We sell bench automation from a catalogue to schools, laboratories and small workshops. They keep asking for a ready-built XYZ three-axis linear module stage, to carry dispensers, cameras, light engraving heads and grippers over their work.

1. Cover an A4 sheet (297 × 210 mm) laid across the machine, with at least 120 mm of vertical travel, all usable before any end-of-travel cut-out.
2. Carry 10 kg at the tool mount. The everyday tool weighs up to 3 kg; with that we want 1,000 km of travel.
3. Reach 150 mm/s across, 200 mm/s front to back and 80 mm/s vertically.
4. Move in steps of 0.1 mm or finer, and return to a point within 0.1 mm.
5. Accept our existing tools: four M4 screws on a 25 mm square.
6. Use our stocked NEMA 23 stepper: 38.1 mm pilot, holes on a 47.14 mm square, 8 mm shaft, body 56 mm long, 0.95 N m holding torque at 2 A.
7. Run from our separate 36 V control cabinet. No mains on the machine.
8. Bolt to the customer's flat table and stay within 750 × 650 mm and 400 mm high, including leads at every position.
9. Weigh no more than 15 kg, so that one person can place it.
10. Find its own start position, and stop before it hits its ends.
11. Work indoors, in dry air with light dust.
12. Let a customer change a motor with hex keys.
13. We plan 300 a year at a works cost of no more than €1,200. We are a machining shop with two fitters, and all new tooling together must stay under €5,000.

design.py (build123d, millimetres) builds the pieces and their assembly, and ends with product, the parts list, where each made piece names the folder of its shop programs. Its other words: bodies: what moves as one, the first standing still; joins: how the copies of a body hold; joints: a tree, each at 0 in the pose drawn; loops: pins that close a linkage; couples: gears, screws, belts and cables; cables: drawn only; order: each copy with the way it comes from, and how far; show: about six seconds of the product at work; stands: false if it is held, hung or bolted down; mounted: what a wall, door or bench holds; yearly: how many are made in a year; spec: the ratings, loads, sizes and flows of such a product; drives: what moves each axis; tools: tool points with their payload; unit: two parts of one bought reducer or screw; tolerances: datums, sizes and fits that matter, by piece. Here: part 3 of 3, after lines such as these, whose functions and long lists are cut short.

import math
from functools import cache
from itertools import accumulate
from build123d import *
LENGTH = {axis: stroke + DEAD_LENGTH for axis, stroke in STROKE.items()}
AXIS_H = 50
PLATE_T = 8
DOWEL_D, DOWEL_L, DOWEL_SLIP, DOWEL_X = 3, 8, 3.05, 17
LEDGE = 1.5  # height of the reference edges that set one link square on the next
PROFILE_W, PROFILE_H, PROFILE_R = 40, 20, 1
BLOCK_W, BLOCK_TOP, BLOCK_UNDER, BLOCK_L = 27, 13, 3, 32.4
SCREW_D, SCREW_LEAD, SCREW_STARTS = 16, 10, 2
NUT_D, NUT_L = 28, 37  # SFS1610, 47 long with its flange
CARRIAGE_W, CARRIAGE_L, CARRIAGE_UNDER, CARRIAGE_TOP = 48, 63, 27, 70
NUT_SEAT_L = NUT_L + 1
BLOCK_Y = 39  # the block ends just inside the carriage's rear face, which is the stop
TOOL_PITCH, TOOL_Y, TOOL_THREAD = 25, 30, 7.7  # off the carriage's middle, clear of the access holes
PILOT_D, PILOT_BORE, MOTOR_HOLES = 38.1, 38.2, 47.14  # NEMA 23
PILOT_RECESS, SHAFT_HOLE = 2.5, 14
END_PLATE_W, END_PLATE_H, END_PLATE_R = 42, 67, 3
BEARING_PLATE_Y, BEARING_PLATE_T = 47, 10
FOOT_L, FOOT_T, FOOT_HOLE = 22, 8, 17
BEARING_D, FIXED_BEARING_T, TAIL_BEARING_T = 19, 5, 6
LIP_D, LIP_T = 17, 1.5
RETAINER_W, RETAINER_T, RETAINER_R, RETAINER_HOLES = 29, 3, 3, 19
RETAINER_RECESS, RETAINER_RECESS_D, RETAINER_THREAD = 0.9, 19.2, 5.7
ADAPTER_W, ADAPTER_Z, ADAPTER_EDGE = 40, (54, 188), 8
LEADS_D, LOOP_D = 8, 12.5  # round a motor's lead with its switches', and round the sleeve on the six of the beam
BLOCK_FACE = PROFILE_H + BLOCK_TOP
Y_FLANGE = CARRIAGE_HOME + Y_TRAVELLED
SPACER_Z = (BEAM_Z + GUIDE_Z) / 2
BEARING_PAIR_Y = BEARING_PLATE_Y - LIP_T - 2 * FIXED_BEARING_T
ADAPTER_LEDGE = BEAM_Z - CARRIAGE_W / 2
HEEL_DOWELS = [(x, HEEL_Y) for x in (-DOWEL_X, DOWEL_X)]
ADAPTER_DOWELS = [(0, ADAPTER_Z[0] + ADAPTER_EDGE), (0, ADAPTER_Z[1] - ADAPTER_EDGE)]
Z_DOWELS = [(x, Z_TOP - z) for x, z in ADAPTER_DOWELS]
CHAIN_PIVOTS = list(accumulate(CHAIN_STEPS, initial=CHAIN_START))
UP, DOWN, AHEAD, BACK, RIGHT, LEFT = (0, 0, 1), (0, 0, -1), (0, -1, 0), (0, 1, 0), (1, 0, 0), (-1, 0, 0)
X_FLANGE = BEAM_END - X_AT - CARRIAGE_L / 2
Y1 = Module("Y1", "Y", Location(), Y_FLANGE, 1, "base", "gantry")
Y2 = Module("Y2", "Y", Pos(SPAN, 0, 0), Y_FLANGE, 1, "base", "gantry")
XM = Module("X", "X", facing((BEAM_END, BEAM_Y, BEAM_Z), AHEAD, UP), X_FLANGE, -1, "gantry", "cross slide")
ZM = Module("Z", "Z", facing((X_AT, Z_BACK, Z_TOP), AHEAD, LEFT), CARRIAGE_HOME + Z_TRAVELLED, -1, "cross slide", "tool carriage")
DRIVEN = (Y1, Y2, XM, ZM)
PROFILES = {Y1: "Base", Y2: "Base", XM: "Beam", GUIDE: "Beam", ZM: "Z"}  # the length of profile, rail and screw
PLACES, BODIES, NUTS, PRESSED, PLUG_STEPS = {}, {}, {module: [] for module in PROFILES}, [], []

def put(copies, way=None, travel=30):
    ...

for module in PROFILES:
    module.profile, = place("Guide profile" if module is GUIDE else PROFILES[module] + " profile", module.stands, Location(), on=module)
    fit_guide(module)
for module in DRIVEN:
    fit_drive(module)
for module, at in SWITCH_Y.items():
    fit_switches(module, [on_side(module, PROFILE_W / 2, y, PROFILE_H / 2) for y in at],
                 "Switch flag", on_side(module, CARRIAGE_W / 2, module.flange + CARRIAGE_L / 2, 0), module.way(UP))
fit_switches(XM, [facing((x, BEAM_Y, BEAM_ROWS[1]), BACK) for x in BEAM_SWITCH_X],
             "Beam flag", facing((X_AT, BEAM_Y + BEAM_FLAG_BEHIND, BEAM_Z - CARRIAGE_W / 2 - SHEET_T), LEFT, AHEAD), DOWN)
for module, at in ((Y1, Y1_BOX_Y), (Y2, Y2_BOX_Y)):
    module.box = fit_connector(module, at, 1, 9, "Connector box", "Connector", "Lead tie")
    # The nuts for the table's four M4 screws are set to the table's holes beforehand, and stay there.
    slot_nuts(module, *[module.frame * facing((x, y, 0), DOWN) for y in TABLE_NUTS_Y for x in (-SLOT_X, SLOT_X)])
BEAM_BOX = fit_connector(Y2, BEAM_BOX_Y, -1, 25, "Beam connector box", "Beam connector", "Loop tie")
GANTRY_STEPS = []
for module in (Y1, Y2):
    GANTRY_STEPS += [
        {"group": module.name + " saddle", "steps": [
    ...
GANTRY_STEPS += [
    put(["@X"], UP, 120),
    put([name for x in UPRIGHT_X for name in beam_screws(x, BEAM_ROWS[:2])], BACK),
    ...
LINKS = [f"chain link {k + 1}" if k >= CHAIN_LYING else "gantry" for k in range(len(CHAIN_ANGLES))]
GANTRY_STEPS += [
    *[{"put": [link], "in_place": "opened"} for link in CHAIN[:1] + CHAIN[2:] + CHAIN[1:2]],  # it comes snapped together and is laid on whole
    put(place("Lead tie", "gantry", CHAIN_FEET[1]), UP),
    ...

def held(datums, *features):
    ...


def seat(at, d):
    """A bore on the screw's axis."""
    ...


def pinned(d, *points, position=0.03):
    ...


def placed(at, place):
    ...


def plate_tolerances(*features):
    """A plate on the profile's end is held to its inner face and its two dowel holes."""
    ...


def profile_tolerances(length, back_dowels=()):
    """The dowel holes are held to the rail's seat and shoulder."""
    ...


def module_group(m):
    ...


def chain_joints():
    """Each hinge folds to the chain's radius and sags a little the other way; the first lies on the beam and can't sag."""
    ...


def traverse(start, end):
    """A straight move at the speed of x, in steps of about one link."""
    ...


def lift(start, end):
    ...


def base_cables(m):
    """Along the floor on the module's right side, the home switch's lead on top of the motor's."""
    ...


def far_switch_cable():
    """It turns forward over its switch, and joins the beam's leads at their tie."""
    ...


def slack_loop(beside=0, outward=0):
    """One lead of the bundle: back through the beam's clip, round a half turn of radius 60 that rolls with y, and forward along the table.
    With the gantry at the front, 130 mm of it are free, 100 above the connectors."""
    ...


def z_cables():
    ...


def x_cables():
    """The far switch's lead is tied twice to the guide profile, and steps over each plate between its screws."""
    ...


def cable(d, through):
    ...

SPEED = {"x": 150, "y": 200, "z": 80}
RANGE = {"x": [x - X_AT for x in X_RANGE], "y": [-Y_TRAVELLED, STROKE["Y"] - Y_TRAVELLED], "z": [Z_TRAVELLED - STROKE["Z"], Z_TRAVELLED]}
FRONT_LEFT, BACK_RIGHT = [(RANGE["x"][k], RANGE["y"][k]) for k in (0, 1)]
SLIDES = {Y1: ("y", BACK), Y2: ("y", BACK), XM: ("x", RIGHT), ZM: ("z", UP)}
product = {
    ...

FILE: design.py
    "joints": [
        {"name": "y", "type": "slide", "on": "base", "moves": "gantry", "at": Y1.point(0, Y_FLANGE, AXIS_H), "axis": BACK, "range": RANGE["y"]},
        {"name": "x", "type": "slide", "on": "gantry", "moves": "cross slide", "at": XM.point(0, X_FLANGE, AXIS_H), "axis": RIGHT, "range": RANGE["x"]},
        {"name": "z", "type": "slide", "on": "cross slide", "moves": "tool carriage", "at": ZM.point(0, ZM.flange, AXIS_H), "axis": UP, "range": RANGE["z"]},
        *[{"name": m.turns, "type": "hinge", "on": m.stands, "moves": m.turns, "at": m.point(0, BEARING_PAIR_Y, AXIS_H), "axis": SLIDES[m][1]} for m in DRIVEN],
        *chain_joints(),
    ],
    "loops": [{"between": [LINKS[-1], "cross slide"], "at": list(CHAIN_PIVOTS[-1]), "axis": BACK}],
    # Nothing but the controller keeps Y1 and Y2 in step; here both screws follow the one slide
    "couples": [{"follows": m.turns, "drive": SLIDES[m][0], "ratio": -360 / SCREW_LEAD, "between": [m.screw, m.nut], "unit": True} for m in DRIVEN],
    "drives": [{"joint": SLIDES[m][0], "by": [m.stator, m.rotor], "rated": 188, "peak": 530, "speed": SPEED[SLIDES[m][0]], "brake": False} for m in DRIVEN],
    "tools": [{"on": ZM.carriage, "at": ZM.point(0, ZM.flange + TOOL_Y, CARRIAGE_TOP), "payload_kg": 10}],
    "order": [*[module_group(m) for m in PROFILES], put(["@Y1"]), put(["@Y2"], UP), *GANTRY_STEPS, *PLUG_STEPS],
    "show": [lift(0, 60), *traverse((0, 0, 60), (*FRONT_LEFT, 150)), lift(150, 70), *traverse((*FRONT_LEFT, 70), (*BACK_RIGHT, 130)), lift(130, 20)],
    # Supply, from the control cabinet through three D-sub connectors, 5 A a pin. No mains reach the machine.
    #   36 V, 7 A: four step-and-direction drivers, 2 A a phase, for Y1, Y2, X and Z; each motor has a plug and a 4 x 0.34 mm2 lead,
    #   unscreened TPE chain cable, 5 across, that is made to flex at 5 diameters (the chain bends it at 5.6, the slack loop at 12).
    #   24 V, 0.5 A: seven optical sensors, 25 mA each, on the inputs Y1 home, Y2 home, Y limit, X home, X limit, Z home and Z limit; each has
    #   a plug and a 3 x 0.14 mm2 lead, and conducts while it is lit. That is two an axis, and Y's second home switch, which squares the beam.
    #   Y1 and Y2, a DE-9 each: 1-4 motor, 6-8 home switch. They always move together, so they may change places.
    #   Beam, a DB-25: 1-4 X motor, 5-8 Z motor, 11-25 the X and Z switches and Y limit. Every core has a pin of its own.
    # A sensor that goes dark where the step count doesn't expect it stops its axis at once; homing runs at 30 mm/s.
    # The cabinet has the fuses and the stop button, which drops the relay of the 36 V rail. The series has no brake: that relay's changeover
    # contacts, 5 A, part the Z motor from its driver and then close each winding on a 4.7 ohm 5 W resistor, so that Z sinks slowly, also
    # from full speed. Z is lowered before power is switched off.
    # The base leads lie beside their modules. The Z leads run in the drag chain, then with the X leads in a slack loop behind the beam.
    # The last entry is that loop's braided sleeve.
    "cables": [*base_cables(Y1), *base_cables(Y2), far_switch_cable(), *x_cables(), *z_cables(), cable(LOOP_D, slack_loop())],
    "stands": False,
    "mounted": [Y1.profile, Y2.profile],
    "tolerances": {
        "Base profile": profile_tolerances(LENGTH["Y"]),
        "Beam profile": profile_tolerances(LENGTH["X"]),
        "Z profile": profile_tolerances(LENGTH["Z"], Z_DOWELS),
        "Motor plate": plate_tolerances(seat((0, AXIS_H, PLATE_T - PILOT_RECESS / 2), PILOT_BORE)),
        "End plate": plate_tolerances(seat((0, AXIS_H, PLATE_T / 2), BEARING_D)),
        "Bearing plate": held([(0, 0, FOOT_HOLE), (0, FOOT_T, 0), (END_PLATE_W / 2, FOOT_T, LIP_T)], seat((0, AXIS_H - PROFILE_H, BEARING_PLATE_T / 2), BEARING_D),
                              *pinned(DOWEL_SLIP, *[(x, DOWEL_L / 4, BEARING_PLATE_T / 2) for x, _ in HEEL_DOWELS]),
                              placed(((LIP_D + BEARING_D) / 4, AXIS_H - PROFILE_H, LIP_T), 0.05), placed((0, FOOT_T + 2, BEARING_PLATE_T), 0.05)),
        "Bearing retainer": held([(RETAINER_W / 2 - 2, 0, 0), (RETAINER_RECESS_D / 2, 0, RETAINER_RECESS / 2)], placed(((LIP_D + BEARING_D) / 4, 0, RETAINER_RECESS), 0.05)),
        "Carriage": held([(0, BLOCK_Y, BLOCK_FACE), (BLOCK_W / 2, BLOCK_Y, (CARRIAGE_UNDER + BLOCK_FACE) / 2), (0, 0, CARRIAGE_TOP - 2)], seat((0, NUT_SEAT_L / 2, AXIS_H), NUT_D),
                         *[placed((side * CARRIAGE_W / 2, BLOCK_Y, AXIS_H), 0.05) for side in (-1, 1)]),
        "Adapter plate": held([(0, SPACER_Z, 0), (0, ADAPTER_LEDGE, -LEDGE / 2), (ADAPTER_W / 2, SPACER_Z, PLATE_T / 2)],
                              *pinned(DOWEL_D, *[(x, y, PLATE_T - DOWEL_L / 4) for x, y in ADAPTER_DOWELS])),
    },
    "spec": {"grams": 13600,
             "volts": 36, "mates": [[ZM.motor_plate, "NEMA 23"], [ZM.carriage, f"holes {TOOL_PITCH}"]]},
}
